We are a small workshop that builds equipment to order for single hospitals. One has asked for a remotely driven video robot on wheels, so that specialists can visit infectious patients without entering the room.

1. Volume: 12 robots a year, built singly.
2. Footprint within 500 x 500 mm. Mass with battery at most 18 kg.
3. It moves sideways along a bed without turning first, reaches at least 0.5 m/s, and stands still without power on a ramp of 1 in 12.
4. Screen of 12 inches or more, its middle 1.0 to 1.25 m above the floor. The head can carry 1 kg of further instruments at that height.
5. Two-way sound and picture, a room view with depth, and a thermal picture. The main view tilts by hand, at least 20 degrees down and 10 up.
6. 12 V on board; 2.5 hours at a mean of 40 W. It charges overnight from IEC C13 mains leads or a vehicle lead with a 5.5 x 2.1 mm plug.
7. Emergency stop 0.6 to 1.7 m high. From full speed, with the extra kilogram, the robot stops within 0.2 m on the level with all wheels down. The picture stays on. Staff can then push it away, even with a flat battery.
8. With the extra kilogram it doesn't tip on a 20 degree slope, whichever way it faces.
9. It is wiped with disinfectant. A cup of water spilled on the base must not reach the electrics. No cables hang between head and base.
10. It detects obstacles ahead and behind by itself.
11. Parts and bought work below USD 4,000 a robot; tooling below USD 3,000 in all.
12. We have a general machine shop with welding, woodwork and printers, and regular suppliers of castings, mouldings, sheet work, plastics, rubber, circuit boards and finishes.

The designer's answer:

**A tall head on a small base**

The screen must stand about 1.1 m up, the base must stay small, and the stop must be quick with an extra kilogram on top. So tipping governs before strength does. I budget 17 kg for the robot, 18 kg loaded.

Two driven wheels with castors would have to turn before moving sideways. Four steered wheels would do it, but need eight motors, which the cost aim doesn't bear. I take four mecanum wheels with one motor each. The price is 60 open rollers to clean.

The wheels are 152 mm in diameter, on a track of 360 mm and a wheelbase of 250 mm. I estimate the empty robot's centre of mass at 250 mm. The kilogram raises it to (17 x 250 + 1,125) / 18 = 299 mm, about 120 mm behind the front axle. It then tips at atan(120 / 299) = 22 degrees, past the 20 asked. A wheelbase of 190 mm would save 60 mm of length, but leave only 90 mm ahead of the centre of mass, and 17 degrees. One of 230 mm would just reach 20 degrees, with nothing in hand. So tray and shell are made for 250 mm, and the robot is 479 mm long overall.

A sealed lead battery, 12 V 12 Ah, lies between the motor pairs, 43 mm above the floor. Lithium would be lighter, but dearer, and 3.6 kg is welcome down there.

**Wheels and drives**

Each wheel has 15 rollers at 45 degrees. The floor contact passes to the next roller 21.2 mm from a roller's middle, and the tread runs to 21.5 mm, so the wheel rolls without a gap. The tread is rubber moulded onto a turned nylon core. At 720 rollers a year this small mould is worth having, and it is the only one. Each roller turns on a 5 mm stainless pin between tabs of two folded 2 mm aluminium plates.

On the ramp the loaded robot pulls with 18 x 9.81 / 12 = 15 N, or 0.28 N m a wheel. A 36 mm planetary gearmotor, 100:1, is sold for 2 N m, and I count on 1.5 N m. Its gearhead needs over 0.3 N m to be driven backward, so the robot holds without a brake when it faces up or across the ramp. At 45 degrees to it only two wheels hold, with 15 x 0.076 / 2.83 = 0.40 N m each, and it may creep. So each motor needs a spring-applied brake, held open by a stored charge until the robot stands, even if the supply fails, as locked wheels could lift an axle; one hand lever must release all four. The facing encoders leave only 21 mm for two brakes, so the track must grow within the 500 mm allowed; by how much, and the price, have to be worked out. At 80 rpm the robot runs at 0.64 m/s.

There is no suspension, so on a bad floor two wheels may carry everything, 88 N each. The floor contact runs along the rollers, up to 73 mm out from the gearhead. I don't hang that on the gearhead's own shaft. A 12 mm stub axle runs in two 6801 bearings, 18 mm apart. The outer one takes 88 x 64.5 / 18 = 315 N, plus 26 x 76 / 18 = 110 N from the rollers' side push, against a static rating of about 1 kN. The axle's D bore floats on the motor shaft and passes torque only. The housing is turned from aluminium and screwed to a folded steel bracket.

**Stopping with all wheels down**

The loaded robot lifts its rear axle at 9.81 x 120 / 299 = 3.9 m/s2, or 71 N of braking. Shorting the motors would be simplest, but with windings of about 4 ohms it gives 4 x (12 / 4 + 0.3) / 0.076 = 174 N. A 39 ohm resistor in each motor's loop brings this to 30 N, 1.7 m/s2 without the motors' rotors. Through 100:1 their inertia counts 10,000 times at the wheel and lengthens the stop; the maker must give it, and the resistors be chosen anew. If gear losses and resistor tolerance both go the wrong way, I estimate 47 N. On a wheelbase of 190 mm the axle would lift at 71 x 90 / 120 = 53 N, too near that. Still, every robot gets a stop test, forward and backward.

The stop button stands on top of the head and is struck downward, inside the wheelbase; a blow of 20 N from front or back would tip the robot. A five-contact switch on the deck opens the brake loops without any supply and blocks driving meanwhile. The gearheads then drag with at least 4 x 0.3 / 0.076 = 16 N.

**From tray to screen**

The tray is 3 mm aluminium, cut by laser and folded. A folded bridge stands inside its walls, over battery and electronics, and carries the mast, so the plastic deck bears none of it. The bridge's 26 mm lips are its beams.

With one mast tube, only clamp and pins would keep the head from turning. Two 25 x 1.5 mm aluminium tubes, 96 mm apart, do so by themselves and carry the leads inside. A push of 19 N at the screen already tips the robot, so the mast sees hardly more fore and aft: 19 x 753 / (2 x 614) = 12 MPa. Staff push lower down: two aluminium bars, clamped around both tubes at 0.7 m, make a handle 240 mm wide.

The mast foot is printed in PETG, in two halves that clamp the tubes. Print creeps, so disc springs under the clamp screws follow it. Cross pins carry the base when someone lifts the robot by its mast. Aluminium sleeves in the foot's toes take the M6 screws' force past print, gasket and deck.

**A body made of flat sheets and printed corners**

Moulds for a shell would use up the tooling money at 12 a year. Printing all of it would pay powder prices for flat walls. So only end caps and side frames are sintered from PA12 and painted; deck, side panels and end panels are laser-cut PETG, as alcohol can craze acrylic. A foam gasket seals the deck under the mast foot, and gutters catch what enters the deck's end joints. The 0.5 mm gaps along its sides have no gutter, so a bead of silicone fills them; it is cut if the deck must come off. Three range sensors look out of each cap, one straight and two at the corners.

**Head and leads**

A sintered PA12 bracket slides over both tubes and holds a bought 13.3 inch monitor on its VESA 75 holes. Four M4 inserts under its shelf, 40 x 30 mm apart, take the further instruments. On it sit a box with the single-board computer, then a post with speaker, stop button and tilting cradle. The cradle carries a depth camera and a thermal camera; a disc spring gives about 0.2 N m of friction, and two heels stop it at 25 degrees down and 15 up. A webcam clips to the monitor.

The monitor's 12 V and the stop wires go up the left tube, 5 V and the serial link up the right. Control board, two driver boards, charger, converters and brake resistors share one folded shelf above the battery.

**Building and servicing it**

The drives go onto the tray first, then the battery on its hatch from below, the shelf, the bridge, the shell lowered as one, the deck, the mast and the head. Wheels and side panels come last. From above, the top rollers must form an X. The side panels come off with the wheels on and give access to fuses and plugs. For a battery change the robot must lie on its back, which is awkward.

**Check against the brief**

- Volume: met; the tooling is one small mould and some drilling jigs.
- Footprint: met, 412 mm over the wheel screws by 479 mm over the mains inlet's rocker; the wider track may add 88 mm at most, the inlet's cover 21 mm. Mass: 17 kg estimated, 16.8 for the pieces and the rest for the leads, to be weighed; the four brakes with their lever and wider track, the further sensors, the hood, the covers and seals may together add 1 kg at most.
- Sideways travel: met by the wheels. Speed: 0.64 m/s idle at 12 V, 0.57 at 10.8 V; to be tested under load. Ramp: 0.28 N m against 0.3 facing up or across it, a thin margin, to be tested; missed at 45 degrees to it, if the gearheads give no more than 0.3.
- Screen: met, 13.3 inches against 12, middle at 1,129 mm, between 1,000 and 1,250. The extra kilogram: met, on the four inserts under the head's shelf, 1,101 mm up.
- Sound, pictures and tilt: met, with speaker, webcam with microphone, depth and thermal camera; 25 degrees down and 15 up, against 20 and 10.
- Running time: 100 Wh out of a nominal 144; to be tested, as lead gives less at this rate. The maker's curve must first show 3.3 A for 2.5 hours down to the 10.8 V cut-out, or a lithium battery, with a matching charger and ballast, has to replace it. Charging: met, about 4 hours at 3 A plus the final stage.
- Stop button: met, top at 1,296 mm, between 600 and 1,700. Stopping within 0.2 m: not shown, as my 0.16 m leaves out the rotors. All wheels down is estimated too, and both are to be tested. The picture stays on.
- Pushing by hand: to be tested, and possible only low on the mast, at the handle. There, with nothing on the head, it takes 17 x 9.81 x 120 / 700 = 29 N to lift an axle, against 16 N of drag or more; at the screen 18 N would do it, too near the drag. Stiffer gearheads would help on the ramp, but hinder here. Gearheads that take over 0.4 N m to drive backward, 21 N for all four, must go back to the supplier.
- Slope: 22 degrees estimated against the 20 asked. The centre of mass may rise to 120 / tan 20 = 330 mm; it has to be worked out with all additions, then to be tried on a tilted board with push handle and head sensors fitted.
- Spills: the deck's rocker switch and, below the deck's edge, the mains inlet, charge socket and range sensors are unsealed and need covers or seals; then to be tested with a cup of water on the deck. Wiping: missed at the head, where the fan's vents face up and a wet cloth can drip into them. They need a hood, but the camera's lead passes 4.5 mm above the lid; the hood's shape, the lead's way and the fan's air have to be worked out. The PETG sheet is to be tried with the hospital's disinfectant. A cloth hardly reaches between the 60 rollers; how to disinfect them must still be settled with the hospital. No cables hang below the head: met.
- Obstacles: missed for low and overhanging ones. Ahead and behind, the sensors find only those that stand about 257 mm high or more, at their own level, and nothing looks straight sideways. Both caps need sensors lower down, and head and side panels their own; their coverage has to be worked out.
- Price: not costed, neither the robot against USD 4,000 nor mould and jigs against USD 3,000. Printed corners with flat panels, four motors, the lead battery and catalogue electronics serve it.

The brakes with their lever and wider track, the newly chosen resistors, the further sensors, the hood, the covers and seals aren't in the model that follows. I hold back its release until all of them are, and the price has to be added up with them.

design.py (build123d, millimetres) builds the pieces and their assembly, and ends with product, the parts list, where each made piece names the folder of its shop programs. Its other words: bodies: what moves as one, the first standing still; joins: how the copies of a body hold; joints: a tree, each at 0 in the pose drawn; stops: copies that meet at the end of a range; rolls: how it runs on the floor; cables: drawn only; order: each copy with the way it comes from, and how far; show: about six seconds of the product at work; along: threaded on before the wire is fixed; yearly: how many are made in a year; spec: the ratings, loads, sizes and flows of such a product; drives: what moves each axis; tools: tool points with their payload. Part 1 of 4:

FILE: design.py
"""Hospital telepresence robot: four mecanum wheels, a twin-tube mast, a monitor and cameras. It drives toward +y."""

import math

from build123d import *


# ---- Wheels
WHEEL_R = 76
TRACK, WHEELBASE = 360, 250
ROLLERS, ROLLER_ANGLE = 15, 45
ROLLER_CIRCLE = 67  # radius of the rollers' middles
TREAD_L = 43
CORE_D, CORE_L, CORE_END_D, CORE_BORE = 9, 44.2, 7.5, 5.1  # 0.8 of end play, as nylon swells
PIN_D, PIN_L, PIN_TAP = 5, 45, 6
PLATE_T, PLATE_ROOT_R, TAB_W, TOOTH_BACK = 2, 60, 9, 12
HUB_L, HUB_FLANGE_D, HUB_FLANGE_T, HUB_D = 44, 56, 6, 24  # HUB_L: between the plates
HUB_PCD, HUB_SCREWS = 46, 5
HUB_RECESS_D, HUB_RECESS = 17, 4
DOWEL_D, DOWEL_L, DOWEL_HOLE = 3, 8, 3.05  # ISO 2338, on the screws' circle: one clocks each plate
WHEEL_HALF = HUB_L / 2 + PLATE_T

# ---- Wheel drive, along the axle from the gearhead's face
MOTOR_FACE = 121  # from the robot's middle
MOTOR_D, GEAR_L, CAN_L, ENCODER_L = 36, 39.5, 57, 14
MOTOR_BOSS_D, MOTOR_BOSS_H, MOTOR_PCD, MOTOR_TAP = 22, 2.5, 28, 7
SHAFT_D, SHAFT_L, SHAFT_FLAT, SHAFT_FLAT_L = 8, 20, 7, 15
BEARING_D, BEARING_BORE, BEARING_W = 21, 12, 5  # 6801-2RS
BEARING_AT, SPACER_L = 6, 13
INNER_SPACER_D, INNER_SPACER_BORE, OUTER_SPACER_D, OUTER_SPACER_BORE = 14.4, 12.1, 20.9, 18.5
PILOT_D, PILOT_L = 22.05, 3
HOUSING_L = BEARING_AT + 2 * BEARING_W + SPACER_L
FLANGE_D, FLANGE_AT, FLANGE_T, FLANGE_PCD = 56, 11, 5, 47
CAP_T = 2
COLLAR_AT = 3.5
WHEEL_AT = TRACK / 2 - MOTOR_FACE
HUB_SPACER_L = WHEEL_AT - WHEEL_HALF - HOUSING_L
AXLE_END = WHEEL_AT + WHEEL_HALF - HUB_RECESS - 0.5
AXLE_SEAT_D, AXLE_SLIP_D, AXLE_TAP = 12.01, 11.97, 12
AXLE_BORE_D, AXLE_BORE_L, AXLE_MOUTH_D, AXLE_DRILL = 8.06, 17.5, 11.6, 6  # the D bore floats on the greased shaft, and passes torque only
AXLE_FLAT = SHAFT_FLAT - SHAFT_D + AXLE_BORE_D / 2  # from the axis
RELIEF_D, RELIEF_Y = 4, 2.4  # room for the corners of the shaft's flat
KEY_W, KEY_L, KEY_AT, KEY_DEPTH, KEYWAY_TO = 4, 20, 50, 2.5, 7.8  # DIN 6885 A
BRACKET_W, BRACKET_FOOT, BRACKET_HOLES, BRACKET_PITCH = 60, 42, (16, 34), 48

# ---- Chassis
SHEET = 3
TRAY_Z, TRAY_HALF, TRAY_LONG, TRAY_TOP, TRAY_CORNER = 38, 146, 176, 76, 8  # half the width, half the length; the walls end so far short of the corners
FLOOR = TRAY_Z + SHEET
NOTCH_R = 19
BRACKET_OUT = MOTOR_FACE + FLANGE_AT + FLANGE_T + SHEET
BRIDGE_HALF_X, BRIDGE_HALF_Y, BRIDGE_LIP = TRAY_HALF - SHEET, 100, 26
LEG_Z, LEG_HALF, LEG_KNEE, LEG_SHOULDER = 50, 50, 115, 235
BRIDGE_SCREW_Y, SHELL_SCREW_Y, WALL_SCREW_Z = (-34, 0, 34), (-160, -88, 88, 160), 66
BATTERY = (151, 98, 95)  # 12 V 12 Ah sealed lead, terminals F2
HATCH_HALF, HATCH_LIP, HATCH_SCREW = (134, 47), (70, 24), (95, 38)  # HATCH_LIP: half length, height
KEYHOLE_D, KEYHOLE_SLIDE = 9, 8
GRIP, GRIP_X = (20, 60), 117
PAD, PAD_PITCH, PAD_SQUEEZE = (140, 36, 6), 56, 2  # the two lower pads share the upper one's load, and give half as much
BATTERY_Z = TRAY_Z + PAD[2] - PAD_SQUEEZE / 2
THIN = 2
STRAP_W, STRAP_FOOT, STRAP_SCREW = 44, 103, (93, 12)
STRAP_HALF = BATTERY[0] / 2 + 1 + 2 * THIN  # to the legs' outer faces
STRAP_TOP = BATTERY_Z + BATTERY[2] + PAD[2] - PAD_SQUEEZE + THIN
PILLAR, PILLAR_L = (124, 57), 120
SHELF_Z, SHELF_HALF, SHELF_LIP = FLOOR + PILLAR_L, (133, 124), 15
SHELF_TOP = SHELF_Z + THIN
STANDOFF_L, BOARD_T, BOARD_EDGE = 8, 1.6, 4
BOARD_Z = SHELF_Z + STANDOFF_L
CONTROL_BOARD, CONTROL_AT = (140, 100), (-46, 0)
DRIVER_BOARD, DRIVER_AT = (80, 48), (-66, 86)
# Sockets on the boards: the middle of each, from the board's middle
CONTROL_SOCKETS = {"battery": (58, 0), "front power": (22, 38), "rear power": (22, -38), "front signal": (-43, 42), "rear signal": (-43, -42),
                   "charger": (52, -28), "converter": (52, 28), "main switch": (52, 42), "stop": (4, 42), "gauge": (4, -42),
                   "regulator": (-14, 42), "link": (-14, -42), "front sensors": (-63, 24), "rear sensors": (-63, -24), "release": (6, 31)}
DRIVER_SOCKETS = {"power": (23, -18), "signal": (-14, -19), "motor A": (-19.5, 17), "motor B": (19.5, 17), "brake A": (-32, 2), "brake B": (32, 2)}
CHARGER, CHARGER_AT = (72, 90, 32), (76, -60)
CONVERTER, CONVERTER_AT, REGULATOR_AT = (32, 46, 18), (48, 34), (86, 34)  # the monitor's regulator has the same case
RESISTOR, RESISTOR_HOLES, RESISTOR_TAGS, RESISTOR_AXIS = (28, 27.3, 14.8), (19.8, 18.3), 51, 7.4  # 25 W in an aluminium case; over the tags, their height
RESISTOR_X, RESISTOR_PITCH, RESISTOR_Y = 28, 29, 96
FUSE_BOX, FUSE_Z = (18, 30, 22), 108  # on the strap, beside the terminal
EAR, EAR_T = 6, 2  # a unit's screws stand so far beyond its body
GROMMETS, GROMMET_HOLE, GROMMET_BORE = ((0, 95), (0, -95), (118, 3)), 20, 15
EARTH_AT = (18, -70)

# ---- Shell
SHELL_HALF, SHELL_MID, CAP_DEPTH, CAP_R = 152, 177, 59, 58  # SHELL_MID: half the length between the end caps
SKIRT_Z, SILL_Z, RAIL_Z, DECK_Z = 58, 85, 260, 270
WALL, PANEL_T, TOP_R, SKIRT_R, LEDGE, LEDGE_T, GAP = 3, 3, 6, 5, 7, 2.5, 0.3
DECK_HALF, PANEL_GAP, PANEL_TIP = 141, 0.5, 1.2  # PANEL_TIP: degrees by which a side panel leans out to clear the rail
BRIDGE_TOP = DECK_Z - PANEL_T
END_PANEL = (168, 123)
SLOT, SLOT_Z, SENSOR_DEPTH, SENSOR_PITCH = (30, 6), 257, 11, 38
INLET_AT, INLET_CUT, INLET_PANEL = (49.5, 229), (47.5, 27.5), 2  # IEC 60320 C14 with fuse and switch
JACK_AT, JACK_D = (11, 230), 8
BOOT_FROM, BOOT_TO, BOOT_WALL = 12, 48, 2.5  # behind the inlet's flange
BOOT_BORE, BOOT_R = (45.5, 25.5), 1.5  # free; the inlet stretches it by 6% across
CAP_SCREW_X, CAP_SCREW_Z, LUG_T = 140, (140, 240), 5  # above the drives, where a key reaches them past the side panels' ledges
GUTTER = (4, 3)  # width and depth
FINGER_NOTCH, FINGER_ROOM = (24, 10), 4  # in the side panel, and behind it
DECK_SCREW = (132, 168)
PANEL_SCREWS = [(y, z) for y in (-170, 170) for z in (166, 253)] + [(0, 92)]  # above and between the wheels
RELEASE_Y, RELEASE_HOLE, RELEASE_NOTCH = 120, 22.3, (3.2, 12.95)  # IEC 60947-5-1 D22: the brake release, ahead of the mast
RELEASE_BEZEL, RELEASE_RIM, RELEASE_FACE, RELEASE_TALL, RELEASE_TURN = 30, 9, 23, 25, 90
RELEASE_D, RELEASE_BARREL, RELEASE_GRIP, RELEASE_KEY = 22, 16, 4, 3  # the contacts' carrier grips the barrel's end, keyed in its slot
RELEASE_NUT, RING_PANEL = (28.6, RELEASE_D, 5), 2  # the switches' nuts are drawn under a panel this thick
RELEASE_BLOCK, RELEASE_CARRIER = (40, 10, 20), 20  # one contact; the blocks begin so far under the deck's face
RELEASE_CONTACTS = {"front right": (-1, 1), "front left": (1, 1), "interlock": (-1, 0), "rear right": (0, 0), "rear left": (1, 0)}  # place along y, tier
DECK_FITTING_X, GAUGE_Y, GAUGE = 130, -20, (16, 44)
SWITCH_PLATE_Y, SWITCH_PLATE, SWITCH_Y, SWITCH_CUT = -97, (18, 68, 2), -115, (13, 19.2)

# ---- Mast
TUBE_D, TUBE_WALL, TUBE_L, TUBE_X = 25, 1.5, 925, 48
TUBE_Z, DECK_HOLE, BRIDGE_HOLE = 262, 26, 30  # the tubes pass through deck and bridge, so that no spill follows the leads
FOOT, FOOT_GAP = (148, 50, 100), 1  # slit
GASKET_T, GASKET_FITTED = 3, 2
FOOT_Z = DECK_Z + GASKET_FITTED
FOOT_PIN_D, FOOT_PIN_L, FOOT_PIN_Z = 5, 40, 52  # ISO 2338
TOE_X, TOE_W, TOE_Y, TOE_H, TOE_SCREW_Y, TOE_SEAT = 39, 20, 96, 14, 80, 12
SLEEVE_D, SLEEVE_FLANGE_D, SLEEVE_FLANGE_T = 12, 16, PANEL_T + GASKET_FITTED
SLEEVE_L = TOE_SEAT / 2 + 0.1  # two meet in each toe, even in a thick print
CLAMP_SCREW_X, CLAMP_SCREW_Z, CLAMP_SEAT, CLAMP_TIP = 21, (25, 81), 16, 22.5  # from the slit: the washers' seat, the floor behind the screws' tips
NUT_BAR, NUT_BAR_Y = (14, 88, 5), 15
CLAMP_SPRING, CLAMP_SPRING_HIGH, CLAMP_SPRINGS = (10, 5.2, 0.5), 0.56, 3  # DIN 2093 A 10: 0.75 high when free, 325 N as fitted
FOOT_COLLAR_D, COLLAR_SCREW_Y = 50, 19
BUSH_FLANGE_D, BUSH_FLANGE_T, BUSH_D, BUSH_L, BUSH_BORE = 30, 3, 27.7, 6, 25.3
BUSH_HOLE = BUSH_D + 0.2  # less float than the tube has in the bush
HANDLE, HANDLE_Z, HANDLE_R, HANDLE_SCREW_X, HANDLE_SEAT = (240, 33, 18), 691, 3, 24, 10.5  # its middle is 700 above the floor

# ---- Head; heights from the monitor's middle
HEAD_Z = 1125
HEAD_HALF, HEAD_R, HEAD_PLATE_Y, MONITOR_Y = 72, 20, 24, 34
HEAD_BOTTOM, HEAD_SHELF, HEAD_BLOCK, HEAD_TOP = -44, (-24, -9), 42, 77
RIB_W, RIB_R = 20, 9
TUBE_TOP = TUBE_Z + TUBE_L - HEAD_Z
CROSS_BOLT_Z, CROSS_HOLE, CROSS_BOLT_SEAT, CROSS_NUT_X = 52, 5.2, 64, 32
TUBE_HOLES = ((FOOT_PIN_D + 0.1, FOOT_Z + FOOT_PIN_Z - TUBE_Z), (CROSS_HOLE, HEAD_Z + CROSS_BOLT_Z - TUBE_Z))  # diameter, from the lower end
LEFT_LEAD, LEFT_STOP_LEADS, RIGHT_LEADS_X = (-54, 5), (-44.5, -5.5), 44  # where the leads rise out of the tubes
VESA = 75  # VESA MIS-D 75, M4
INSTRUMENT_HOLES = (20, 15)  # M4, under the shelf, for what is hung on the head
LAMP, LAMP_Z, LAMP_CUT = (24, 17), 52, (21, 14)
MONITOR, MONITOR_BULGE, SCREEN = (306, 20, 190), (246, 6, 150), (294, 166)
MONITOR_PANEL, MONITOR_PANEL_AT = (18, 8), (142, -85)  # a shallow field in the case's back
BOX_HALF, BOX_Y, BOX_H, BOX_WALL, LID_T = 50, (-54, 33), 22.5, 2, 2.5
BOX_SCREWS = ((-22, 27), (22, 27), (-10, -18), (10, -18))
LID_SCREWS = [(x, y) for x in (-44.5, 44.5) for y in (-49, 28)]
LID_BEAM = 4.5  # under the camera post
BLUE_LAMP, BLUE_LAMP_AT = (28, 9), (26, 13)
COMPUTER, COMPUTER_AT, COMPUTER_Z, COMPUTER_T = (85, 56), (-2.5, -16), 4.5, 1.4
COMPUTER_HOLES = [(COMPUTER_AT[0] + 10 + x, COMPUTER_AT[1] + y) for x in (-29, 29) for y in (-24.5, 24.5)]  # Raspberry Pi, 58 x 49
HEADER, HEADER_AT = (51, 5, 2.4), (COMPUTER_AT[0] + 10, COMPUTER_AT[1] - 24.5)  # Raspberry Pi, 2 x 20 pins
HDMI_X, USB_C_X, PORT_Z = 14, 29, 1.6  # Raspberry Pi 4; PORT_Z: above its board
MICRO_HDMI_TONGUE, USB_C_TONGUE, PORT_DEPTH = (5.9, 2.3), (8.3, 2.5), 6
HEAD_BOARD, HEAD_BOARD_RISE = (65, 14), 11  # on the pin header and two standoffs
HEAD_BOARD_AT = (HEADER_AT[0], HEADER_AT[1] + 3.5)
HEAD_BOARD_HOLES = [(x - HEAD_BOARD_AT[0], y - HEAD_BOARD_AT[1]) for x, y in COMPUTER_HOLES[::2]]
HEAD_SOCKETS = {"status lamp": (-23.5, 3.6), "speaker": (-15.5, 3.6), "fan": (-7.5, 3.6), "blue lamp": (0, 3.6), "link": (27.5, 3.6)}
FAN, FAN_AT, FAN_PITCH, FAN_BORE, FAN_HUB = (30, 7), (11, -8), 24, 27.6, 15  # under the lid
FAN_VENTS, FAN_VENT_W, FAN_VENT_PITCH = (16, 24, 26, 24, 16), 3, 4.5
LID_TOP = HEAD_TOP + BOX_H + LID_T
POST_HALF, POST_Y, POST_H, POST_SCREW, POST_RIB = 18, (10, 48), 67, (12, 16.5), (2.5, 1.5, 20)
STOP_Y, STOP_SEAT, STOP_PANEL, STOP_HOLE, STOP_ROOM = BOX_Y[1], 42, 3, 16.2, 23  # IEC 60947-5-1 D16: upright over the box's front wall
STOP_D, STOP_COLLAR, STOP_HEAD, STOP_RISE, STOP_TRAVEL, STOP_NUT_H = 16, (20, 5), (30, 14), 27, 4, 4
STOP_BARREL, STOP_DEEP, STOP_BLOCK, STOP_TAB, STOP_TAB_Y = 9.5, 28, (8.8, 17.8), (2.8, 0.5, 6), 6.7
GUARD_R, GUARD_Y = 19, 21  # the post's back wall guards the button against knocks
CHASE_HALF, CHASE_Y, STOP_LEADS = 7, (13, 22), (-5, 14.8)  # the leads' way down through post and lid
SPEAKER_D, SPEAKER_T, SPEAKER_AT = 24, 7, (24.5, 22)  # in the post's right side
TILT_Y, TILT_Z, TILT_RANGE, LUG_R, KNUCKLE_HALF, HEEL_R = POST_Y[1] + 11, 131, (-25, 15), 7, 8, 15
PIVOT_HEAD_X, PIVOT_NUT_X, PIVOT_WASHER = 7, -11.4, (9, 4.3, 0.8)
SPRING, SPRING_HIGH = (8, 4.2, 0.3), 0.4  # DIN 2093 B 8: 0.55 high when free, 100 N as fitted
KNUCKLE_END = PIVOT_HEAD_X - SPRING_HIGH - PIVOT_WASHER[2]
CRADLE_BACK, CRADLE_T, CRADLE_HALF, CRADLE_FLOOR = 8, 4, 20, 6
CAMERA = (90, 25, 25)
THERMAL, THERMAL_AT, THERMAL_PITCH = (28, 20, 22), (-27, 24), 14
USB_PLUG_L, VIDEO_PLUG_Z, SUPPLY_PLUG_Z, CAMERA_PLUG_AT, CAMERA_PLUG_L = 16, -2, -32, (33, 10), 5
USB_TONGUE, CAMERA_TONGUE, VIDEO_TONGUE, SUPPLY_TONGUE, TONGUE_L = (12, 4.5), (2.5, 8.3), (4.5, 14), (5.5, 5.5), 8  # USB-A, USB-C, HDMI, DC
WEBCAM_L, WEBCAM_D, WEBCAM_X, WEBCAM_RISE, WEBCAM_BAND = 79, 29, 86, 28, 10

# ---- Fasteners, by thread
CLEAR = {2.5: 2.9, 3: 3.4, 4: 4.5, 5: 5.5, 6: 6.6}
LOOSE = {3: 4, 4: 5.2}  # where a print meets a cut or folded piece
LOCK_NUT = {3: (5.5, 2.4, 1.6), 4: (7, 3.2, 1.8), 5: (8, 4.7, 1.5)}  # ISO 10511: flats, hexagon, collar
CAP_HEAD = {3: (5.5, 2.5), 4: (7, 3), 5: (8.5, 4), 6: (10, 5)}  # ISO 4762: head, key
BUTTON_HEAD = {2.5: (4.7, 1.3, 1.5), 3: (5.7, 1.65, 2), 4: (7.6, 2.2, 2.5), 5: (9.5, 2.75, 3), 6.35: (11, 3.3, 4)}  # ISO 7380: head, height, key
CLINCH = {3: (6.3, 1.5, 4.2), 4: (7.9, 2, 5.4), 5: (8.7, 2, 6.4), 6: (11, 4, 8.7)}  # body, height, hole
INSERT_L = {2.5: 4, 3: 4, 4: 6}
SINK_D = 6.72  # ISO 10642 M3
WIDE_WASHER = (15, 5.3, 1)  # ISO 7093 M5
EDGE, SMALL_EDGE = 0.5, 0.3  # lead-in chamfers

SIDES = (-1, 1)
CUT = Mode.SUBTRACT
UP = (Align.CENTER, Align.CENTER, Align.MIN)
DOWN = (Align.CENTER, Align.CENTER, Align.MAX)
X, Y, Z = Vector(1, 0, 0), Vector(0, 1, 0), Vector(0, 0, 1)


# ---------------------------------------------------------------- features


def block(xs, ys, zs, mode=Mode.ADD):
    """A box between two values along each axis."""
    spans = (xs, ys, zs)
    with Locations(tuple(sum(s) / 2 for s in spans)):
        Box(*(abs(s[1] - s[0]) for s in spans), mode=mode)


def rod(d, start, way, length, mode=Mode.ADD):
    """A cylinder from a point along a direction."""
    with Locations(Plane(start, z_dir=way)):
        Cylinder(d / 2, length, align=UP, mode=mode)


def hole(d, start, way, length):
    rod(d, start, way, length, CUT)


def insert_hole(thread, start, way, depth):
    """The seat of a heat-set insert, and room for the screw's tip behind it."""
    hole(thread + 1, start, way, INSERT_L[thread] + 0.5)
    hole(CLEAR[thread], start, way, depth)


def both(half):
    return -half, half


def corners(x, y):
    return [(sx * x, sy * y) for sx in SIDES for sy in SIDES]


def circle_of(pcd, count, start=0):
    turns = [math.radians(start + 360 * k / count) for k in range(count)]
    return [(pcd / 2 * math.cos(a), pcd / 2 * math.sin(a)) for a in turns]


def nearest(sketch, point):
    return sketch.vertices().sort_by_distance(Vector(point))[0]


def turned(points):
    """The half section (radius, z) of a turned piece."""
    with BuildSketch(Plane.XZ) as section:
        Polygon(*points, align=None)
    return section.sketch


def bent(plane, points, t):
    """The section of a bent sheet about its middle line; every inner radius is one thickness."""
    line = [Vector(p) for p in points]
    normals = [Z.cross(b - a).normalized() for a, b in zip(line, line[1:])]
    pairs = list(zip([normals[0], *normals], [*normals, normals[-1]]))
    mitres = [(m + n) * (t / 2 / (1 + m.dot(n))) for m, n in pairs]
    with BuildSketch(plane) as section:
        Polygon(*[p - m for p, m in zip(line, mitres)], *[p + m for p, m in zip(line, mitres)][::-1], align=None)
        for p, mitre, (m, n) in list(zip(line, mitres, pairs))[1:-1]:
            inward = math.copysign(1, m.cross(n).Z)
            fillet(nearest(section, p + mitre * inward), t)
            fillet(nearest(section, p - mitre * inward), 2 * t)
    return section.sketch


def ring(d, bore, length, edge=0.0):
    with BuildPart() as part:
        Cylinder(d / 2, length, align=UP)
        Cylinder(bore / 2, length, align=UP, mode=CUT)
        if edge:
            chamfer(part.edges().filter_by(GeomType.CIRCLE), edge)
    return part.part


def panel(width, height, t, r):
    with BuildPart() as part:
        with BuildSketch():
            RectangleRounded(width, height, r)
        extrude(amount=t)
    return part.part


# ---------------------------------------------------------------- wheel


def tread_point(turn):
    """(radius, z) of the roller where it touches the floor, with the wheel turned so far: the wheel rolls as a true circle."""
    a, slant = math.radians(turn), math.sin(math.radians(ROLLER_ANGLE))
    return math.hypot(1, slant * math.tan(a)) * (WHEEL_R * math.cos(a) - ROLLER_CIRCLE), slant * (ROLLER_CIRCLE * math.tan(a) + WHEEL_R * math.sin(a))


def make_roller_tread():
    end_r = tread_point(180 / ROLLERS)[0]
    with BuildPart() as tread:
        with BuildSketch(Plane.XZ):
            with BuildLine():
                ThreePointArc((end_r, -TREAD_L / 2), tread_point(0), (end_r, TREAD_L / 2))
                Polyline((end_r, TREAD_L / 2), (CORE_D / 2, TREAD_L / 2), (CORE_D / 2, -TREAD_L / 2), (end_r, -TREAD_L / 2))
            make_face()
        revolve(axis=Axis.Z)
    return tread.part


def core_profile():
    half = [(CORE_BORE / 2, CORE_L / 2), (CORE_END_D / 2, CORE_L / 2), (CORE_D / 2, TREAD_L / 2)]
    return [(r, -z) for r, z in half] + half[::-1]


def make_roller_core():
    with BuildPart() as core:
        revolve(turned(core_profile()), Axis.Z)  # its small ends are the thrust faces
    return core.part


def make_roller_pin():
    with BuildPart() as pin:
        Cylinder(PIN_D / 2, PIN_L)
        chamfer(pin.edges().filter_by(GeomType.CIRCLE), SMALL_EDGE)
        for end in SIDES:
            hole(3, (0, 0, end * PIN_L / 2), -end * Z, PIN_TAP)
            hole(2.5, (0, 0, end * PIN_L / 2), -end * Z, PIN_TAP + 1.5)
    return pin.part


def make_wheel_plate(hand):
    """Outer face on z = 0. Each tab stands square to its roller; hand is 1 for a right-hand wheel."""
    slant = math.radians(ROLLER_ANGLE)
    along, rise = math.cos(slant), math.sin(slant)
    reach = (HUB_L / 2 - PIN_L / 2 * rise) / rise  # from the inner corner of the bend to the pin
    corner = PIN_L / 2 * along - reach * along
    start = corner - PLATE_T * math.tan(slant / 2)
    middle = Vector(corner + PLATE_T / 2 * math.tan(slant / 2), PLATE_T / 2)
    tab_way = Vector(along, rise)
    tip = middle + tab_way * (reach + TAB_W)
    pin_at, pin_way = Vector(ROLLER_CIRCLE, -hand * PIN_L / 2 * along, WHEEL_HALF - PIN_L / 2 * rise), Vector(0, -hand * rise, -along)
    inner, outer, side = ROLLER_CIRCLE - TAB_W / 2, ROLLER_CIRCLE + TAB_W / 2, -hand
    with BuildPart() as tab:
        section = bent(Plane.YZ.offset(ROLLER_CIRCLE), [(side * (start - 1), PLATE_T / 2), (side * middle.X, middle.Y), (side * tip.X, tip.Y)], PLATE_T)
        extrude(section, TAB_W / 2, both=True)
        with BuildSketch(Plane(pin_at, x_dir=(0, side * along, rise), z_dir=pin_way)):
            Rectangle(2 * TAB_W, 2 * TAB_W, align=(Align.MIN, Align.CENTER))
            Circle(TAB_W / 2, mode=CUT)
            Circle(CLEAR[3] / 2)
        extrude(amount=2 * PLATE_T, both=True, mode=CUT)
    with BuildSketch() as tooth:
        outline = [(inner - 8, side * (start - 2)), (inner, side * (start - 2)), (inner, side * (start - 1)), (outer, side * (start - 1)),
                   (outer, side * (start - 5)), (inner - 8, side * (start - 5 - TOOTH_BACK))]
        Polygon(*outline[::-side], align=None)
        fillet(nearest(tooth, outline[4]), 4)
    with BuildPart() as plate:
        with BuildSketch():
            Circle(PLATE_ROOT_R)
            with PolarLocations(0, ROLLERS):
                add(tooth.sketch)
            Circle(HUB_D / 2 + 0.1, mode=CUT)
            with PolarLocations(HUB_PCD / 2, HUB_SCREWS):
                Circle(CLEAR[4] / 2, mode=CUT)
            with Locations((-HUB_PCD / 2, 0)):
                Circle(DOWEL_HOLE / 2, mode=CUT)
        extrude(amount=PLATE_T)
        with PolarLocations(0, ROLLERS):
            add(tab.part)
    return plate.part


def make_left_hand_plate():
    return make_wheel_plate(-1)


def make_right_hand_plate():
    return make_wheel_plate(1)


def make_wheel_hub():
    """A spool; its spigots centre the plates, and its dowels set their tabs opposite each other."""
    r, flange, face, inside, edge = HUB_D / 2, HUB_FLANGE_D / 2, HUB_L / 2, HUB_L / 2 - HUB_FLANGE_T, EDGE
    half = [(r, inside), (flange, inside), (flange, face - edge), (flange - edge, face), (r, face), (r, WHEEL_HALF - edge), (r - edge, WHEEL_HALF)]
    bore = [(HUB_RECESS_D / 2, WHEEL_HALF), (HUB_RECESS_D / 2, WHEEL_HALF - HUB_RECESS), (BEARING_BORE / 2, WHEEL_HALF - HUB_RECESS),
            (BEARING_BORE / 2, edge - WHEEL_HALF), (BEARING_BORE / 2 + edge, -WHEEL_HALF)]
    with BuildPart() as hub:
        revolve(turned([(a, -z) for a, z in half[::-1]] + half + bore), Axis.Z)
        block((0, KEYWAY_TO), both(KEY_W / 2), both(WHEEL_HALF), CUT)
        for x, y in circle_of(HUB_PCD, HUB_SCREWS, 180):
            hole(4, (x, y, -face), Z, HUB_L)
        hole(DOWEL_D, (HUB_PCD / 2, 0, -face), Z, HUB_L)
    return hub.part


# ---------------------------------------------------------------- wheel drive


def make_bearing_housing():
    """z = 0 lies on the gearhead, whose boss pilots it."""
    r, flange, seat, edge = MOTOR_D / 2, FLANGE_D / 2, BEARING_D / 2, EDGE
    pilot, pilot_l, top = PILOT_D / 2, PILOT_L, FLANGE_AT + FLANGE_T
    profile = [(pilot + edge, 0), (r - edge, 0), (r, edge), (r, FLANGE_AT), (flange - edge, FLANGE_AT), (flange, FLANGE_AT + edge), (flange, top - edge),
               (flange - edge, top), (r, top), (r, HOUSING_L - edge), (r - edge, HOUSING_L), (seat + edge, HOUSING_L), (seat, HOUSING_L - edge),
               (seat, BEARING_AT), (OUTER_SPACER_BORE / 2, BEARING_AT), (OUTER_SPACER_BORE / 2, pilot_l), (pilot, pilot_l), (pilot, edge)]
    with BuildPart() as housing:
        revolve(turned(profile), Axis.Z)
        for x, y in circle_of(MOTOR_PCD, 4, 45):
            hole(CLEAR[3], (x, y, 0), Z, HOUSING_L)
        for x, y in circle_of(FLANGE_PCD, 4, 45):
            hole(4, (x, y, FLANGE_AT), Z, FLANGE_T)
    return housing.part


def make_bearing_cap():
    with BuildPart() as cap:
        with BuildSketch():
            Circle(MOTOR_D / 2)
            Circle(OUTER_SPACER_BORE / 2, mode=CUT)
            with PolarLocations(MOTOR_PCD / 2, 4, 45):
                Circle(CLEAR[3] / 2, mode=CUT)
        extrude(amount=CAP_T)
    return cap.part


def make_inner_spacer():
    return ring(INNER_SPACER_D, INNER_SPACER_BORE, SPACER_L)


def make_hub_spacer():
    return ring(INNER_SPACER_D, INNER_SPACER_BORE, HUB_SPACER_L)


def make_outer_spacer():
    return ring(OUTER_SPACER_D, OUTER_SPACER_BORE, SPACER_L)


def axle_outline():
    """From the wheel's end to the motor's: hub seat, bearing seat, collar for the inner ring."""
    slip, seat, collar, edge = AXLE_SLIP_D / 2, AXLE_SEAT_D / 2, INNER_SPACER_D / 2, EDGE
    return [(slip - edge, AXLE_END), (slip, AXLE_END - edge), (slip, HOUSING_L + 1), (seat, HOUSING_L), (seat, BEARING_AT), (collar, BEARING_AT),
            (collar, COLLAR_AT + edge), (collar - edge, COLLAR_AT)]


def make_stub_axle():
    """The whole flat of the motor's shaft drives it; the cone leads the shaft in."""
    with BuildPart() as axle:
        revolve(turned([(0, AXLE_END), *axle_outline(), (AXLE_MOUTH_D / 2, COLLAR_AT), (0, COLLAR_AT + AXLE_MOUTH_D / 2)]), Axis.Z)
        with BuildSketch(Plane.XY.offset(COLLAR_AT)):
            Circle(AXLE_BORE_D / 2)
            with Locations((AXLE_FLAT, 0)):
                Rectangle(SHAFT_D, SHAFT_D, align=(Align.MIN, Align.CENTER), mode=CUT)
            with Locations((AXLE_FLAT - RELIEF_D / 2, 0)):
                SlotCenterToCenter(2 * RELIEF_Y, RELIEF_D, rotation=90)
        extrude(amount=AXLE_BORE_L, mode=CUT)
        hole(AXLE_DRILL, (0, 0, COLLAR_AT), Z, AXLE_BORE_L + 0.5)
        hole(5, (0, 0, AXLE_END), -Z, AXLE_TAP)
        hole(4.2, (0, 0, AXLE_END), -Z, AXLE_TAP + 2.4)
        with BuildSketch(Plane.YZ.offset(BEARING_BORE / 2 - KEY_DEPTH)):
            with Locations((0, KEY_AT)):
                SlotOverall(KEY_L, KEY_W, rotation=90)
        extrude(amount=KEY_W, mode=CUT)
    return axle.part


def make_motor_bracket():
    """Origin under the upright's outer face; the foot points to -x."""
    axle = WHEEL_R - FLOOR
    with BuildPart() as bracket:
        extrude(bent(Plane.XZ, [(-BRACKET_FOOT, SHEET / 2), (-SHEET / 2, SHEET / 2), (-SHEET / 2, axle + BRACKET_W / 2)], SHEET), BRACKET_W / 2, both=True)
        fillet(bracket.edges().filter_by(Axis.X).group_by(Axis.Z)[-1], BRACKET_W / 3)
        fillet(bracket.edges().filter_by(Axis.Z).group_by(Axis.X)[0], 4)
        hole(MOTOR_D + 0.2, (0, 0, axle), -X, SHEET)
        for y, z in circle_of(FLANGE_PCD, 4, 45):
            hole(CLEAR[4], (0, y, axle + z), -X, SHEET)
        with Locations(*[(-x, y, 0) for x in BRACKET_HOLES for y in both(BRACKET_PITCH / 2)]):
            Cylinder(CLEAR[4] / 2, SHEET, align=UP, mode=CUT)
    return bracket.part


# ---------------------------------------------------------------- chassis

BRACKET_SCREWS = [(sx * (BRACKET_OUT - x), sy * WHEELBASE / 2 + y) for sx in SIDES for sy in SIDES for x in BRACKET_HOLES for y in both(BRACKET_PITCH / 2)]
TRAY_NUTS = BRACKET_SCREWS + corners(*PILLAR)
FUSE_STUD_Z = [FUSE_Z + z for z in both(FUSE_BOX[1] / 2 + EAR)]


def make_tray():
    high = TRAY_TOP - TRAY_Z
    with BuildPart() as tray:
        for plane, half, wall in ((Plane.XZ, TRAY_HALF, TRAY_LONG), (Plane.YZ, TRAY_LONG, TRAY_HALF)):
            mid = half - SHEET / 2
            extrude(bent(plane, [(-mid, high), (-mid, SHEET / 2), (mid, SHEET / 2), (mid, high)], SHEET), wall - TRAY_CORNER, both=True)
        with BuildSketch():
            with Locations(*TRAY_NUTS, *corners(*HATCH_SCREW)):
                Circle(CLINCH[4][2] / 2)
            RectangleRounded(BATTERY[0] + 6 + 2 * KEYHOLE_SLIDE, 2 * (HATCH_HALF[1] + 2 * SHEET + 2), 3)  # the battery comes out downward, with its strap
            RectangleRounded(2 * GRIP_X + GRIP[0], GRIP[1], 5)
            with Locations((0, WHEELBASE / 2), (0, -WHEELBASE / 2)):  # air for motors and battery
                with GridLocations(14, 0, 11, 1):
                    SlotOverall(60, 6, rotation=90)
        extrude(amount=SHEET, mode=CUT)
        with BuildSketch(Plane.YZ):
            with Locations(*[(y, WHEEL_R - TRAY_Z) for y in both(WHEELBASE / 2)]):
                Circle(NOTCH_R)
            with Locations(*[(y, WALL_SCREW_Z - TRAY_Z) for y in BRIDGE_SCREW_Y]):
                Circle(CLEAR[5] / 2)
            with Locations(*[(y, WALL_SCREW_Z - TRAY_Z) for y in SHELL_SCREW_Y]):
                Circle(CLINCH[4][2] / 2)
        extrude(amount=TRAY_HALF, both=True, mode=CUT)
    return tray.part


def make_mast_bridge():
    """Top face on z = 0. Its two lips are the beams that carry the mast's moment to the legs."""
    x, y, mid = BRIDGE_HALF_X - SHEET / 2, BRIDGE_HALF_Y - SHEET / 2, -SHEET / 2
    foot, knee, shoulder = (z - BRIDGE_TOP for z in (LEG_Z, LEG_KNEE, LEG_SHOULDER))
    wide = BRIDGE_HALF_Y - 2 * SHEET - 2
    with BuildPart() as bridge:
        extrude(bent(Plane.XZ, [(-x, foot), (-x, mid), (x, mid), (x, foot)], SHEET), wide, both=True)
        with BuildSketch(Plane.YZ) as waste:
            Polygon((LEG_HALF, foot), (wide, foot), (wide, shoulder), (LEG_HALF, knee), align=None)
            mirror(about=Plane.YZ)
            Polygon((-24, knee - 12), (24, knee - 12), (66, shoulder - 4), (-66, shoulder - 4), align=None)
            fillet(waste.faces().sort_by(Axis.X)[1].vertices(), 12)
            with Locations(*[(s, WALL_SCREW_Z - BRIDGE_TOP) for s in BRIDGE_SCREW_Y]):
                Circle(CLINCH[5][2] / 2)
        extrude(amount=BRIDGE_HALF_X, both=True, mode=CUT)
        extrude(bent(Plane.YZ, [(-y, -BRIDGE_LIP), (-y, mid), (y, mid), (y, -BRIDGE_LIP)], SHEET), BRIDGE_HALF_X - 2 * SHEET - 2, both=True)
        with BuildSketch():
            with Locations(*corners(TOE_X, TOE_SCREW_Y)):
                Circle(CLINCH[6][2] / 2)
            with Locations((-TUBE_X, 0), (TUBE_X, 0)):
                Circle(BRIDGE_HOLE / 2)
            with Locations((-104, 0), (104, 0)):
                RectangleRounded(52, 130, 10)
        extrude(amount=-SHEET, mode=CUT)
    return bridge.part


def make_battery_hatch():
    """Its two lips keep the battery from sliding toward the motors. It hangs in keyholes on its slackened screws until it is slid off by its two grips."""
    y, mid, high = HATCH_HALF[1] + 1.5 * SHEET, SHEET / 2, SHEET + HATCH_LIP[1]
    with BuildPart() as hatch:
        with BuildSketch():
            RectangleRounded(2 * HATCH_HALF[0], 2 * HATCH_HALF[1], 6)
        extrude(amount=SHEET)
        extrude(bent(Plane.YZ, [(-y, high), (-y, mid), (y, mid), (y, high)], SHEET), HATCH_LIP[0], both=True)
        with BuildSketch():
            with Locations(*corners(*STRAP_SCREW)):
                Circle(CLINCH[4][2] / 2)
            with Locations(*corners(*HATCH_SCREW)):
                with Locations((KEYHOLE_SLIDE / 2, 0)):
                    SlotCenterToCenter(KEYHOLE_SLIDE, CLEAR[4])
                with Locations((KEYHOLE_SLIDE, 0)):
                    Circle(KEYHOLE_D / 2)
            with Locations((-GRIP_X, 0), (GRIP_X, 0)):
                RectangleRounded(*GRIP, 8)
        extrude(amount=SHEET, mode=CUT)
    return hatch.part


def make_battery_strap():
    x, low, high = STRAP_HALF - THIN / 2, THIN / 2, STRAP_TOP - TRAY_Z - THIN / 2
    with BuildPart() as strap:
        extrude(bent(Plane.XZ, [(-STRAP_FOOT, low), (-x, low), (-x, high), (x, high), (x, low), (STRAP_FOOT, low)], THIN), STRAP_W / 2, both=True)
        ends = strap.edges().filter_by(Axis.Z).group_by(Axis.X)
        fillet(ends[0] + ends[-1], 4)
        with Locations(*corners(*STRAP_SCREW)):
            Cylinder(CLEAR[4] / 2, THIN, align=UP, mode=CUT)
        for z in FUSE_STUD_Z:
            hole(3, (STRAP_HALF, 0, z - TRAY_Z), -X, THIN)
    return strap.part


def make_battery_pad():
    return panel(*PAD, 4)


def board_holes(size, at=(0, 0)):
    return [(at[0] + x, at[1] + y) for x, y in corners(size[0] / 2 - BOARD_EDGE, size[1] / 2 - BOARD_EDGE)]


STANDOFFS = board_holes(CONTROL_BOARD, CONTROL_AT) + [p for s in SIDES for p in board_holes(DRIVER_BOARD, (DRIVER_AT[0], s * DRIVER_AT[1]))]
UNIT_SCREWS = [(x, y + s * (size[1] / 2 + EAR)) for size, (x, y) in ((CHARGER, CHARGER_AT), (CONVERTER, CONVERTER_AT), (CONVERTER, REGULATOR_AT)) for s in SIDES]
RESISTORS = [(RESISTOR_X + k * RESISTOR_PITCH, RESISTOR_Y) for k in range(4)]
RESISTOR_SCREWS = [(x + s * RESISTOR_HOLES[0] / 2, y + s * RESISTOR_HOLES[1] / 2) for x, y in RESISTORS for s in SIDES]


def make_shelf():
    y, mid = SHELF_HALF[1] - THIN / 2, THIN / 2
    with BuildPart() as shelf:
        extrude(bent(Plane.YZ, [(-y, THIN - SHELF_LIP), (-y, mid), (y, mid), (y, THIN - SHELF_LIP)], THIN), SHELF_HALF[0], both=True)
        with BuildSketch():
            for d, places in ((CLEAR[4], corners(*PILLAR)), (CLINCH[3][2], STANDOFFS + UNIT_SCREWS + RESISTOR_SCREWS), (GROMMET_HOLE, GROMMETS), (4, [EARTH_AT])):
                with Locations(*places):
                    Circle(d / 2)
            with Locations(CONTROL_AT):  # air under the boards
                RectangleRounded(CONTROL_BOARD[0] - 36, CONTROL_BOARD[1] - 30, 10)
            with Locations(*[(DRIVER_AT[0], s * DRIVER_AT[1]) for s in SIDES]):
                RectangleRounded(DRIVER_BOARD[0] - 26, DRIVER_BOARD[1] - 16, 8)
        extrude(amount=THIN, mode=CUT)
    return shelf.part


def bare_board(size, holes, d=3.2):
    with BuildPart() as board:
        with BuildSketch():
            Rectangle(*size)
            with Locations(*holes):
                Circle(d / 2, mode=CUT)
        extrude(amount=BOARD_T)
    return board.part


def make_control_board():
    return bare_board(CONTROL_BOARD, board_holes(CONTROL_BOARD))


def make_driver_board():
    return bare_board(DRIVER_BOARD, board_holes(DRIVER_BOARD))


# ---------------------------------------------------------------- shell; z is the height above the floor


def cap_body(inset):
    """An end cap's skin, or what lies so far inside it. The joint to the side frames is y = 0."""
    with BuildPart() as body:
        with BuildSketch(Plane.XY.offset(SKIRT_Z + inset)):
            RectangleRounded(2 * (SHELL_HALF - inset), 2 * (CAP_DEPTH - inset), CAP_R - inset)
        extrude(amount=DECK_Z - SKIRT_Z - 2 * inset)
        fillet(body.edges().group_by(Axis.Z)[-1], TOP_R - inset)
        fillet(body.edges().group_by(Axis.Z)[0], SKIRT_R - inset)
        split(bisect_by=Plane.XZ)
    return body.part


def sensor_planes():
    """On the skin of an end cap, looking out: the middle, and the middle of each corner."""
    ways = [Vector(s, -1, 0).normalized() for s in (-1, 0, 1)]
    return [Plane(Vector(s * (SHELL_HALF - CAP_R), CAP_R - CAP_DEPTH, SLOT_Z) + way * CAP_R, x_dir=Z.cross(way), z_dir=way) for s, way in zip((-1, 0, 1), ways)]


def make_end_cap(fittings):
    face, inside = -CAP_DEPTH, WALL - CAP_DEPTH
    half, top = END_PANEL[0] / 2, SILL_Z + END_PANEL[1]
    with BuildPart() as cap:
        add(cap_body(0))
        add(cap_body(WALL), mode=CUT)
        for s in SIDES:
            for z in CAP_SCREW_Z:
                block((s * (CAP_SCREW_X - 6), s * (SHELL_HALF - 2)), (-12, 0), (z - 6, z + 6))
                insert_hole(4, (s * CAP_SCREW_X, 0, z), -Y, 10)
        block(both(DECK_SCREW[0] - 10), (-5, LEDGE - 1), (BRIDGE_TOP - GUTTER[1] - LEDGE_T, BRIDGE_TOP))  # the deck lies on this ledge
        block(both(DECK_SCREW[0] - 10), (-1, GUTTER[0] - 1), (BRIDGE_TOP - GUTTER[1], BRIDGE_TOP), CUT)  # a spill in the deck's gap runs off at the corners
        block(both(half + 4), (inside, inside + LEDGE_T), (SILL_Z - 4, top + 3))
        block(both(half + PANEL_GAP), (face, inside), (SILL_Z - PANEL_GAP, top + PANEL_GAP), CUT)
        block(both(half - LEDGE), (face, inside + LEDGE_T), (SILL_Z + LEDGE, top - LEDGE), CUT)
        for plane in sensor_planes():
            for x in both(SENSOR_PITCH / 2):
                seat = plane.from_local_coords((x, 0, -SENSOR_DEPTH))
                with BuildPart(mode=Mode.PRIVATE) as boss:
                    rod(6.5, seat, plane.z_dir, SENSOR_DEPTH)
                    add(cap_body(1), mode=Mode.INTERSECT)
                add(boss.part)
                hole(1.7, seat, plane.z_dir, 6)
            with Locations(plane):
                Box(*SLOT, 2 * SENSOR_DEPTH, mode=CUT)
        with BuildSketch(Plane.XY.offset(SILL_Z - 1)):  # seam above the skirt
            Rectangle(2 * SHELL_HALF + 2, 2 * CAP_DEPTH + 2)
            RectangleRounded(2 * SHELL_HALF - 1.2, 2 * CAP_DEPTH - 1.2, CAP_R - 0.6, mode=CUT)
        extrude(amount=1, mode=CUT)
        with BuildSketch(Plane.XY.offset(SKIRT_Z)):  # vents in the floor
            with Locations((0, -CAP_DEPTH / 2 + 3)):
                with GridLocations(16, 0, 11, 1):
                    SlotOverall(30, 5, rotation=90)
        extrude(amount=WALL, mode=CUT)
        if fittings:
            with Locations((INLET_AT[0], face + INLET_PANEL, INLET_AT[1])):
                Box(INLET_CUT[0], 4 * WALL, INLET_CUT[1], mode=CUT)
                Box(INLET_CUT[0] + 4, WALL, INLET_CUT[1] + 6, align=(Align.CENTER, Align.MIN, Align.CENTER), mode=CUT)  # thinned for the inlet's snaps
            hole(JACK_D + 0.4, (JACK_AT[0], face, JACK_AT[1]), Y, WALL)
    return cap.part


def make_rear_cap():
    return make_end_cap(True)


def make_front_cap():
    return make_end_cap(False)


def make_side_frame():
    """Sill, top rail and the ledge that takes the side panel. Its outer face is x = 0."""
    wall, ledge, tray, deck = -WALL, -WALL - LEDGE_T, TRAY_HALF - SHELL_HALF, DECK_HALF - SHELL_HALF
    axles = [(y, WHEEL_R) for y in both(WHEELBASE / 2)]
    with BuildPart() as frame:
        with BuildSketch(Plane.XZ) as rails:
            Polygon((wall, SKIRT_Z), (0, SKIRT_Z), (0, SILL_Z), (wall, SILL_Z), align=None)
            Polygon((tray, RAIL_Z), (0, RAIL_Z), (0, DECK_Z), (deck, DECK_Z), (deck, BRIDGE_TOP), (tray, BRIDGE_TOP - 2), align=None)
            fillet(nearest(rails, (0, DECK_Z)), TOP_R)
            fillet(nearest(rails, (0, SKIRT_Z)), 2)
        extrude(amount=SHELL_MID, both=True)
        with BuildSketch(Plane.YZ.offset(ledge)):
            with Locations((0, SILL_Z - LEDGE)):
                Rectangle(2 * SHELL_MID, RAIL_Z - SILL_Z + LEDGE, align=(Align.CENTER, Align.MIN))
            with Locations((0, SILL_Z + LEDGE)):
                Rectangle(2 * (SHELL_MID - LEDGE), RAIL_Z - SILL_Z - 2 * LEDGE, align=(Align.CENTER, Align.MIN), mode=CUT)
            with Locations(*axles):
                Rectangle(2 * (NOTCH_R + 12), 2, align=(Align.CENTER, Align.MIN))
                with Locations((0, 2)):
                    RectangleRounded(2 * (NOTCH_R + 12), 2 * (NOTCH_R + 12), NOTCH_R + 6)
            with Locations((0, SILL_Z - LEDGE)):
                Rectangle(2 * SHELL_MID, WHEEL_R, align=(Align.CENTER, Align.MAX), mode=CUT)
        extrude(amount=LEDGE_T)
        for y, z in axles:  # arches over the drives
            with BuildSketch(Plane.YZ.offset(wall)):
                with Locations((y, z)):
                    Circle(NOTCH_R + 6)
                    Rectangle(4 * NOTCH_R, 4 * NOTCH_R, align=(Align.CENTER, Align.MAX), mode=CUT)
            extrude(amount=WALL)
            hole(2 * NOTCH_R, (0, y, z), -X, 2 * WALL)
            block((tray, 0), (y - NOTCH_R, y + NOTCH_R), (SKIRT_Z, z), CUT)
        for y in SHELL_SCREW_Y:
            rod(12, (tray, y, WALL_SCREW_Z), X, wall - tray)
            hole(LOOSE[4], (0, y, WALL_SCREW_Z), -X, -tray)
            hole(9, (0, y, WALL_SCREW_Z), -X, 2.2)
        block((wall, wall + 0.8), both(BRIDGE_SCREW_Y[-1] + 8), (SKIRT_Z, WALL_SCREW_Z + 7), CUT)  # room for the bridge screws' heads
        half, notch = FINGER_NOTCH[0] / 2, RAIL_Z - PANEL_GAP - FINGER_NOTCH[1]
        block((wall - FINGER_ROOM - 1.5, wall), both(half + 2), (notch - 7, RAIL_Z + 2))  # a closed pocket behind the panel's notch
        block((wall - FINGER_ROOM, wall), both(half), (notch - 5, RAIL_Z), CUT)
        for y, z in PANEL_SCREWS:
            rod(9, (wall, y, z), -X, 5.2)
            insert_hole(3, (wall, y, z), -X, 5.2)
        for s in SIDES:
            for z in CAP_SCREW_Z:
                block((CAP_SCREW_X - SHELL_HALF - 6, wall), (s * SHELL_MID, s * (SHELL_MID - LUG_T)), (z - 7, z + 7))
                hole(LOOSE[4], (CAP_SCREW_X - SHELL_HALF, s * SHELL_MID, z), -s * Y, LUG_T)
            block((DECK_SCREW[0] - SHELL_HALF - 7, wall), (s * SHELL_MID, s * (DECK_SCREW[1] - 7)), (BRIDGE_TOP - 11, BRIDGE_TOP))
            insert_hole(3, (DECK_SCREW[0] - SHELL_HALF, s * DECK_SCREW[1], BRIDGE_TOP), -Z, 7)
    return frame.part

def make_side_panel():
    """y is the height above the floor. Unscrewed, it tips out by its notch and lifts from behind the wheels."""
    with BuildPart() as side:
        with BuildSketch():
            with Locations((0, (SILL_Z + RAIL_Z) / 2)):
                Rectangle(2 * (SHELL_MID - PANEL_GAP), RAIL_Z - SILL_Z - 2 * PANEL_GAP)
            with Locations(*[(x, WHEEL_R) for x in both(WHEELBASE / 2)]):
                Circle(NOTCH_R + 6 + PANEL_GAP, mode=CUT)
            with Locations(*PANEL_SCREWS):
                Circle(LOOSE[3] / 2, mode=CUT)
            with Locations((0, RAIL_Z - PANEL_GAP)):
                RectangleRounded(FINGER_NOTCH[0], 2 * FINGER_NOTCH[1], 6, mode=CUT)
        extrude(amount=PANEL_T)
    return side.part


def make_end_panel():
    return panel(*END_PANEL, PANEL_T, 1)


def make_deck():
    with BuildPart() as deck:
        with BuildSketch():
            RectangleRounded(2 * (DECK_HALF - PANEL_GAP), 2 * (SHELL_MID - PANEL_GAP), 1)
            for d, places in ((DECK_HOLE, [(-TUBE_X, 0), (TUBE_X, 0)]), (SLEEVE_FLANGE_D + 1, corners(TOE_X, TOE_SCREW_Y)), (RELEASE_HOLE, [(0, RELEASE_Y)]),
                              (LOOSE[3], corners(*DECK_SCREW))):
                with Locations(*places):
                    Circle(d / 2, mode=CUT)
            with Locations((0, RELEASE_Y)):  # the notch keeps the switch from turning
                RectangleRounded(RELEASE_NOTCH[1], RELEASE_NOTCH[0], 0.5, align=(Align.MIN, Align.CENTER), mode=CUT)
            with Locations((DECK_FITTING_X, GAUGE_Y)):
                RectangleRounded(GAUGE[0] - 3, GAUGE[1] - 4, 1, mode=CUT)
            with Locations((DECK_FITTING_X, SWITCH_Y)):
                RectangleRounded(SWITCH_CUT[0] + 0.6, SWITCH_CUT[1] + 3, 1, mode=CUT)
        extrude(amount=PANEL_T)
    return deck.part


def make_switch_plate():
    with BuildPart() as plate:
        with BuildSketch():
            RectangleRounded(*SWITCH_PLATE[:2], 3)
            with Locations((0, SWITCH_Y - SWITCH_PLATE_Y)):
                Rectangle(*SWITCH_CUT, mode=CUT)
        extrude(amount=SWITCH_PLATE[2])
    return plate.part


# ---------------------------------------------------------------- mast


def teardrop(plane, r):
    """A lying hole with a pointed roof, which prints without support."""
    with BuildSketch(plane) as section:
        Circle(r)
        Rectangle(r, r, rotation=45, align=Align.MIN)
    return section.sketch


def make_foot_half(side):
    """Half of the clamp, with two gusset toes. side is 1 for the front half."""
    width, depth, height = FOOT
    washer, (bar_w, bar_l, bar_t) = WIDE_WASHER[0] / 2 + GAP, NUT_BAR
    with BuildPart() as foot:
        with BuildSketch():
            SlotOverall(width, depth)
        extrude(amount=height)
        with BuildSketch(Plane.YZ.offset(-TOE_X), Plane.YZ.offset(TOE_X)):
            outline = [(TUBE_D / 2, 0), (TOE_Y, 0), (TOE_Y, TOE_H), (depth / 2 - 1, height - 4), (TUBE_D / 2, height - 4)]
            Polygon(*[(side * y, z) for y, z in outline[::side]], align=None)
        extrude(amount=TOE_W / 2, both=True)
        block(both(width), (side * FOOT_GAP / 2, -side * depth), (0, height), CUT)
        for s in SIDES:
            hole(TUBE_D, (s * TUBE_X, 0, 0), Z, height)
            pin = Plane((s * TUBE_X, 0, FOOT_PIN_Z), x_dir=Y, z_dir=X)  # the tube's pin is shut in between the halves
            extrude(teardrop(pin, FOOT_PIN_D / 2 + 0.1), amount=FOOT_PIN_L / 2 + 0.5, both=True, mode=CUT)
            hole(SLEEVE_D + 0.4, (s * TOE_X, side * TOE_SCREW_Y, 0), Z, TOE_SEAT)
            hole(SLEEVE_FLANGE_D + 0.6, (s * TOE_X, side * TOE_SCREW_Y, TOE_SEAT), Z, height)
            insert_hole(3, (s * TUBE_X, side * COLLAR_SCREW_Y, height), -Z, 7)
            for z in CLAMP_SCREW_Z:
                if side > 0:
                    hole(CLEAR[5], (s * CLAMP_SCREW_X, 0, z), Y, depth)
                    extrude(teardrop(Plane((s * CLAMP_SCREW_X, CLAMP_SEAT, z), x_dir=X, z_dir=-Y), washer), amount=depth, dir=Y, mode=CUT)
                else:
                    hole(CLEAR[5], (s * CLAMP_SCREW_X, 0, z), -Y, CLAMP_TIP)
            if side < 0:  # the nut bar slides in from below, and bears on the whole height of the wall
                with Locations((s * CLAMP_SCREW_X, -NUT_BAR_Y, 0)):
                    Box(bar_w + 2 * GAP, bar_t + 2 * GAP, bar_l + GAP, align=(Align.CENTER, Align.MAX, Align.MIN), mode=CUT)
    return foot.part


def make_front_foot():
    return make_foot_half(1)


def make_rear_foot():
    return make_foot_half(-1)


def make_nut_bar():
    """The thread of two clamp screws."""
    width, length, t = NUT_BAR
    with BuildPart() as bar:
        with BuildSketch():
            RectangleRounded(width, length, 3, align=(Align.CENTER, Align.MIN))
            with Locations(*[(0, z) for z in CLAMP_SCREW_Z]):
                Circle(5 / 2, mode=CUT)
        extrude(amount=t)
    return bar.part


def make_foot_gasket():
    """Seals the deck's six holes under the foot, and wipes the tubes."""
    with BuildPart() as gasket:
        with BuildSketch():
            SlotOverall(*FOOT[:2])
            with Locations((-TOE_X, 0), (TOE_X, 0)):
                RectangleRounded(TOE_W + 2, 2 * TOE_Y, 2)
            for d, places in ((TUBE_D - 0.5, [(-TUBE_X, 0), (TUBE_X, 0)]), (SLEEVE_FLANGE_D, corners(TOE_X, TOE_SCREW_Y))):
                with Locations(*places):
                    Circle(d / 2, mode=CUT)
        extrude(amount=GASKET_T)
    return gasket.part


def flanged_sleeve(d, length, flange_d, flange_t, bore_d):
    """The flange lies below z = 0."""
    flange, r, bore, edge = flange_d / 2, d / 2, bore_d / 2, EDGE
    with BuildPart() as sleeve:
        revolve(turned([(bore + edge, -flange_t), (flange, -flange_t), (flange, 0), (r, 0), (r, length - SMALL_EDGE), (r - SMALL_EDGE, length),
                        (bore + edge, length), (bore, length - edge), (bore, edge - flange_t)]), Axis.Z)
    return sleeve.part


def make_toe_sleeve():
    """Two are bonded into each toe, from above and below. The screw draws them solid onto the bridge, so it squeezes neither print nor deck."""
    return flanged_sleeve(SLEEVE_D, SLEEVE_L, SLEEVE_FLANGE_D, SLEEVE_FLANGE_T, CLEAR[6])


def make_foot_collar():
    with BuildPart() as collar:
        with BuildSketch():
            Circle(FOOT_COLLAR_D / 2)
            Circle(TUBE_D / 2 + 0.2, mode=CUT)
            with Locations((0, COLLAR_SCREW_Y), (0, -COLLAR_SCREW_Y)):
                Circle(LOOSE[3] / 2, mode=CUT)
        extrude(amount=SHEET)
    return collar.part


def make_mast_tube():
    with BuildPart() as tube:
        add(ring(TUBE_D, TUBE_D - 2 * TUBE_WALL, TUBE_L))
        for d, z in TUBE_HOLES:
            hole(d, (-TUBE_D, 0, z), X, 2 * TUBE_D)
    return tube.part


def make_handle_half():
    """Two of them clamp the tubes, and each holds the thread of the other's screw."""
    width, depth, height = HANDLE
    with BuildPart() as handle:
        with BuildSketch():
            SlotOverall(width, depth)
        extrude(amount=height)
        rims = handle.edges().group_by(Axis.Z)
        fillet(rims[0] + rims[-1], HANDLE_R)
        block(both(width), (FOOT_GAP / 2, -depth), (0, height), CUT)
        for s in SIDES:
            hole(TUBE_D, (s * TUBE_X, 0, 0), Z, height)
        hole(CLEAR[5], (HANDLE_SCREW_X, 0, height / 2), Y, depth)
        hole(9.5, (HANDLE_SCREW_X, HANDLE_SEAT, height / 2), Y, depth)
        hole(5, (-HANDLE_SCREW_X, 0, height / 2), Y, 11.5)
        hole(4.2, (-HANDLE_SCREW_X, 0, height / 2), Y, 13.5)
    return handle.part


def make_head_bush():
    return flanged_sleeve(BUSH_D, BUSH_L, BUSH_FLANGE_D, BUSH_FLANGE_T, BUSH_BORE)


# ---------------------------------------------------------------- head

FAN_SCREWS = [(FAN_AT[0] + x, FAN_AT[1] + y) for x, y in corners(FAN_PITCH / 2, FAN_PITCH / 2)]
POST_SCREWS = [(x, POST_SCREW[1]) for x in both(POST_SCREW[0])]
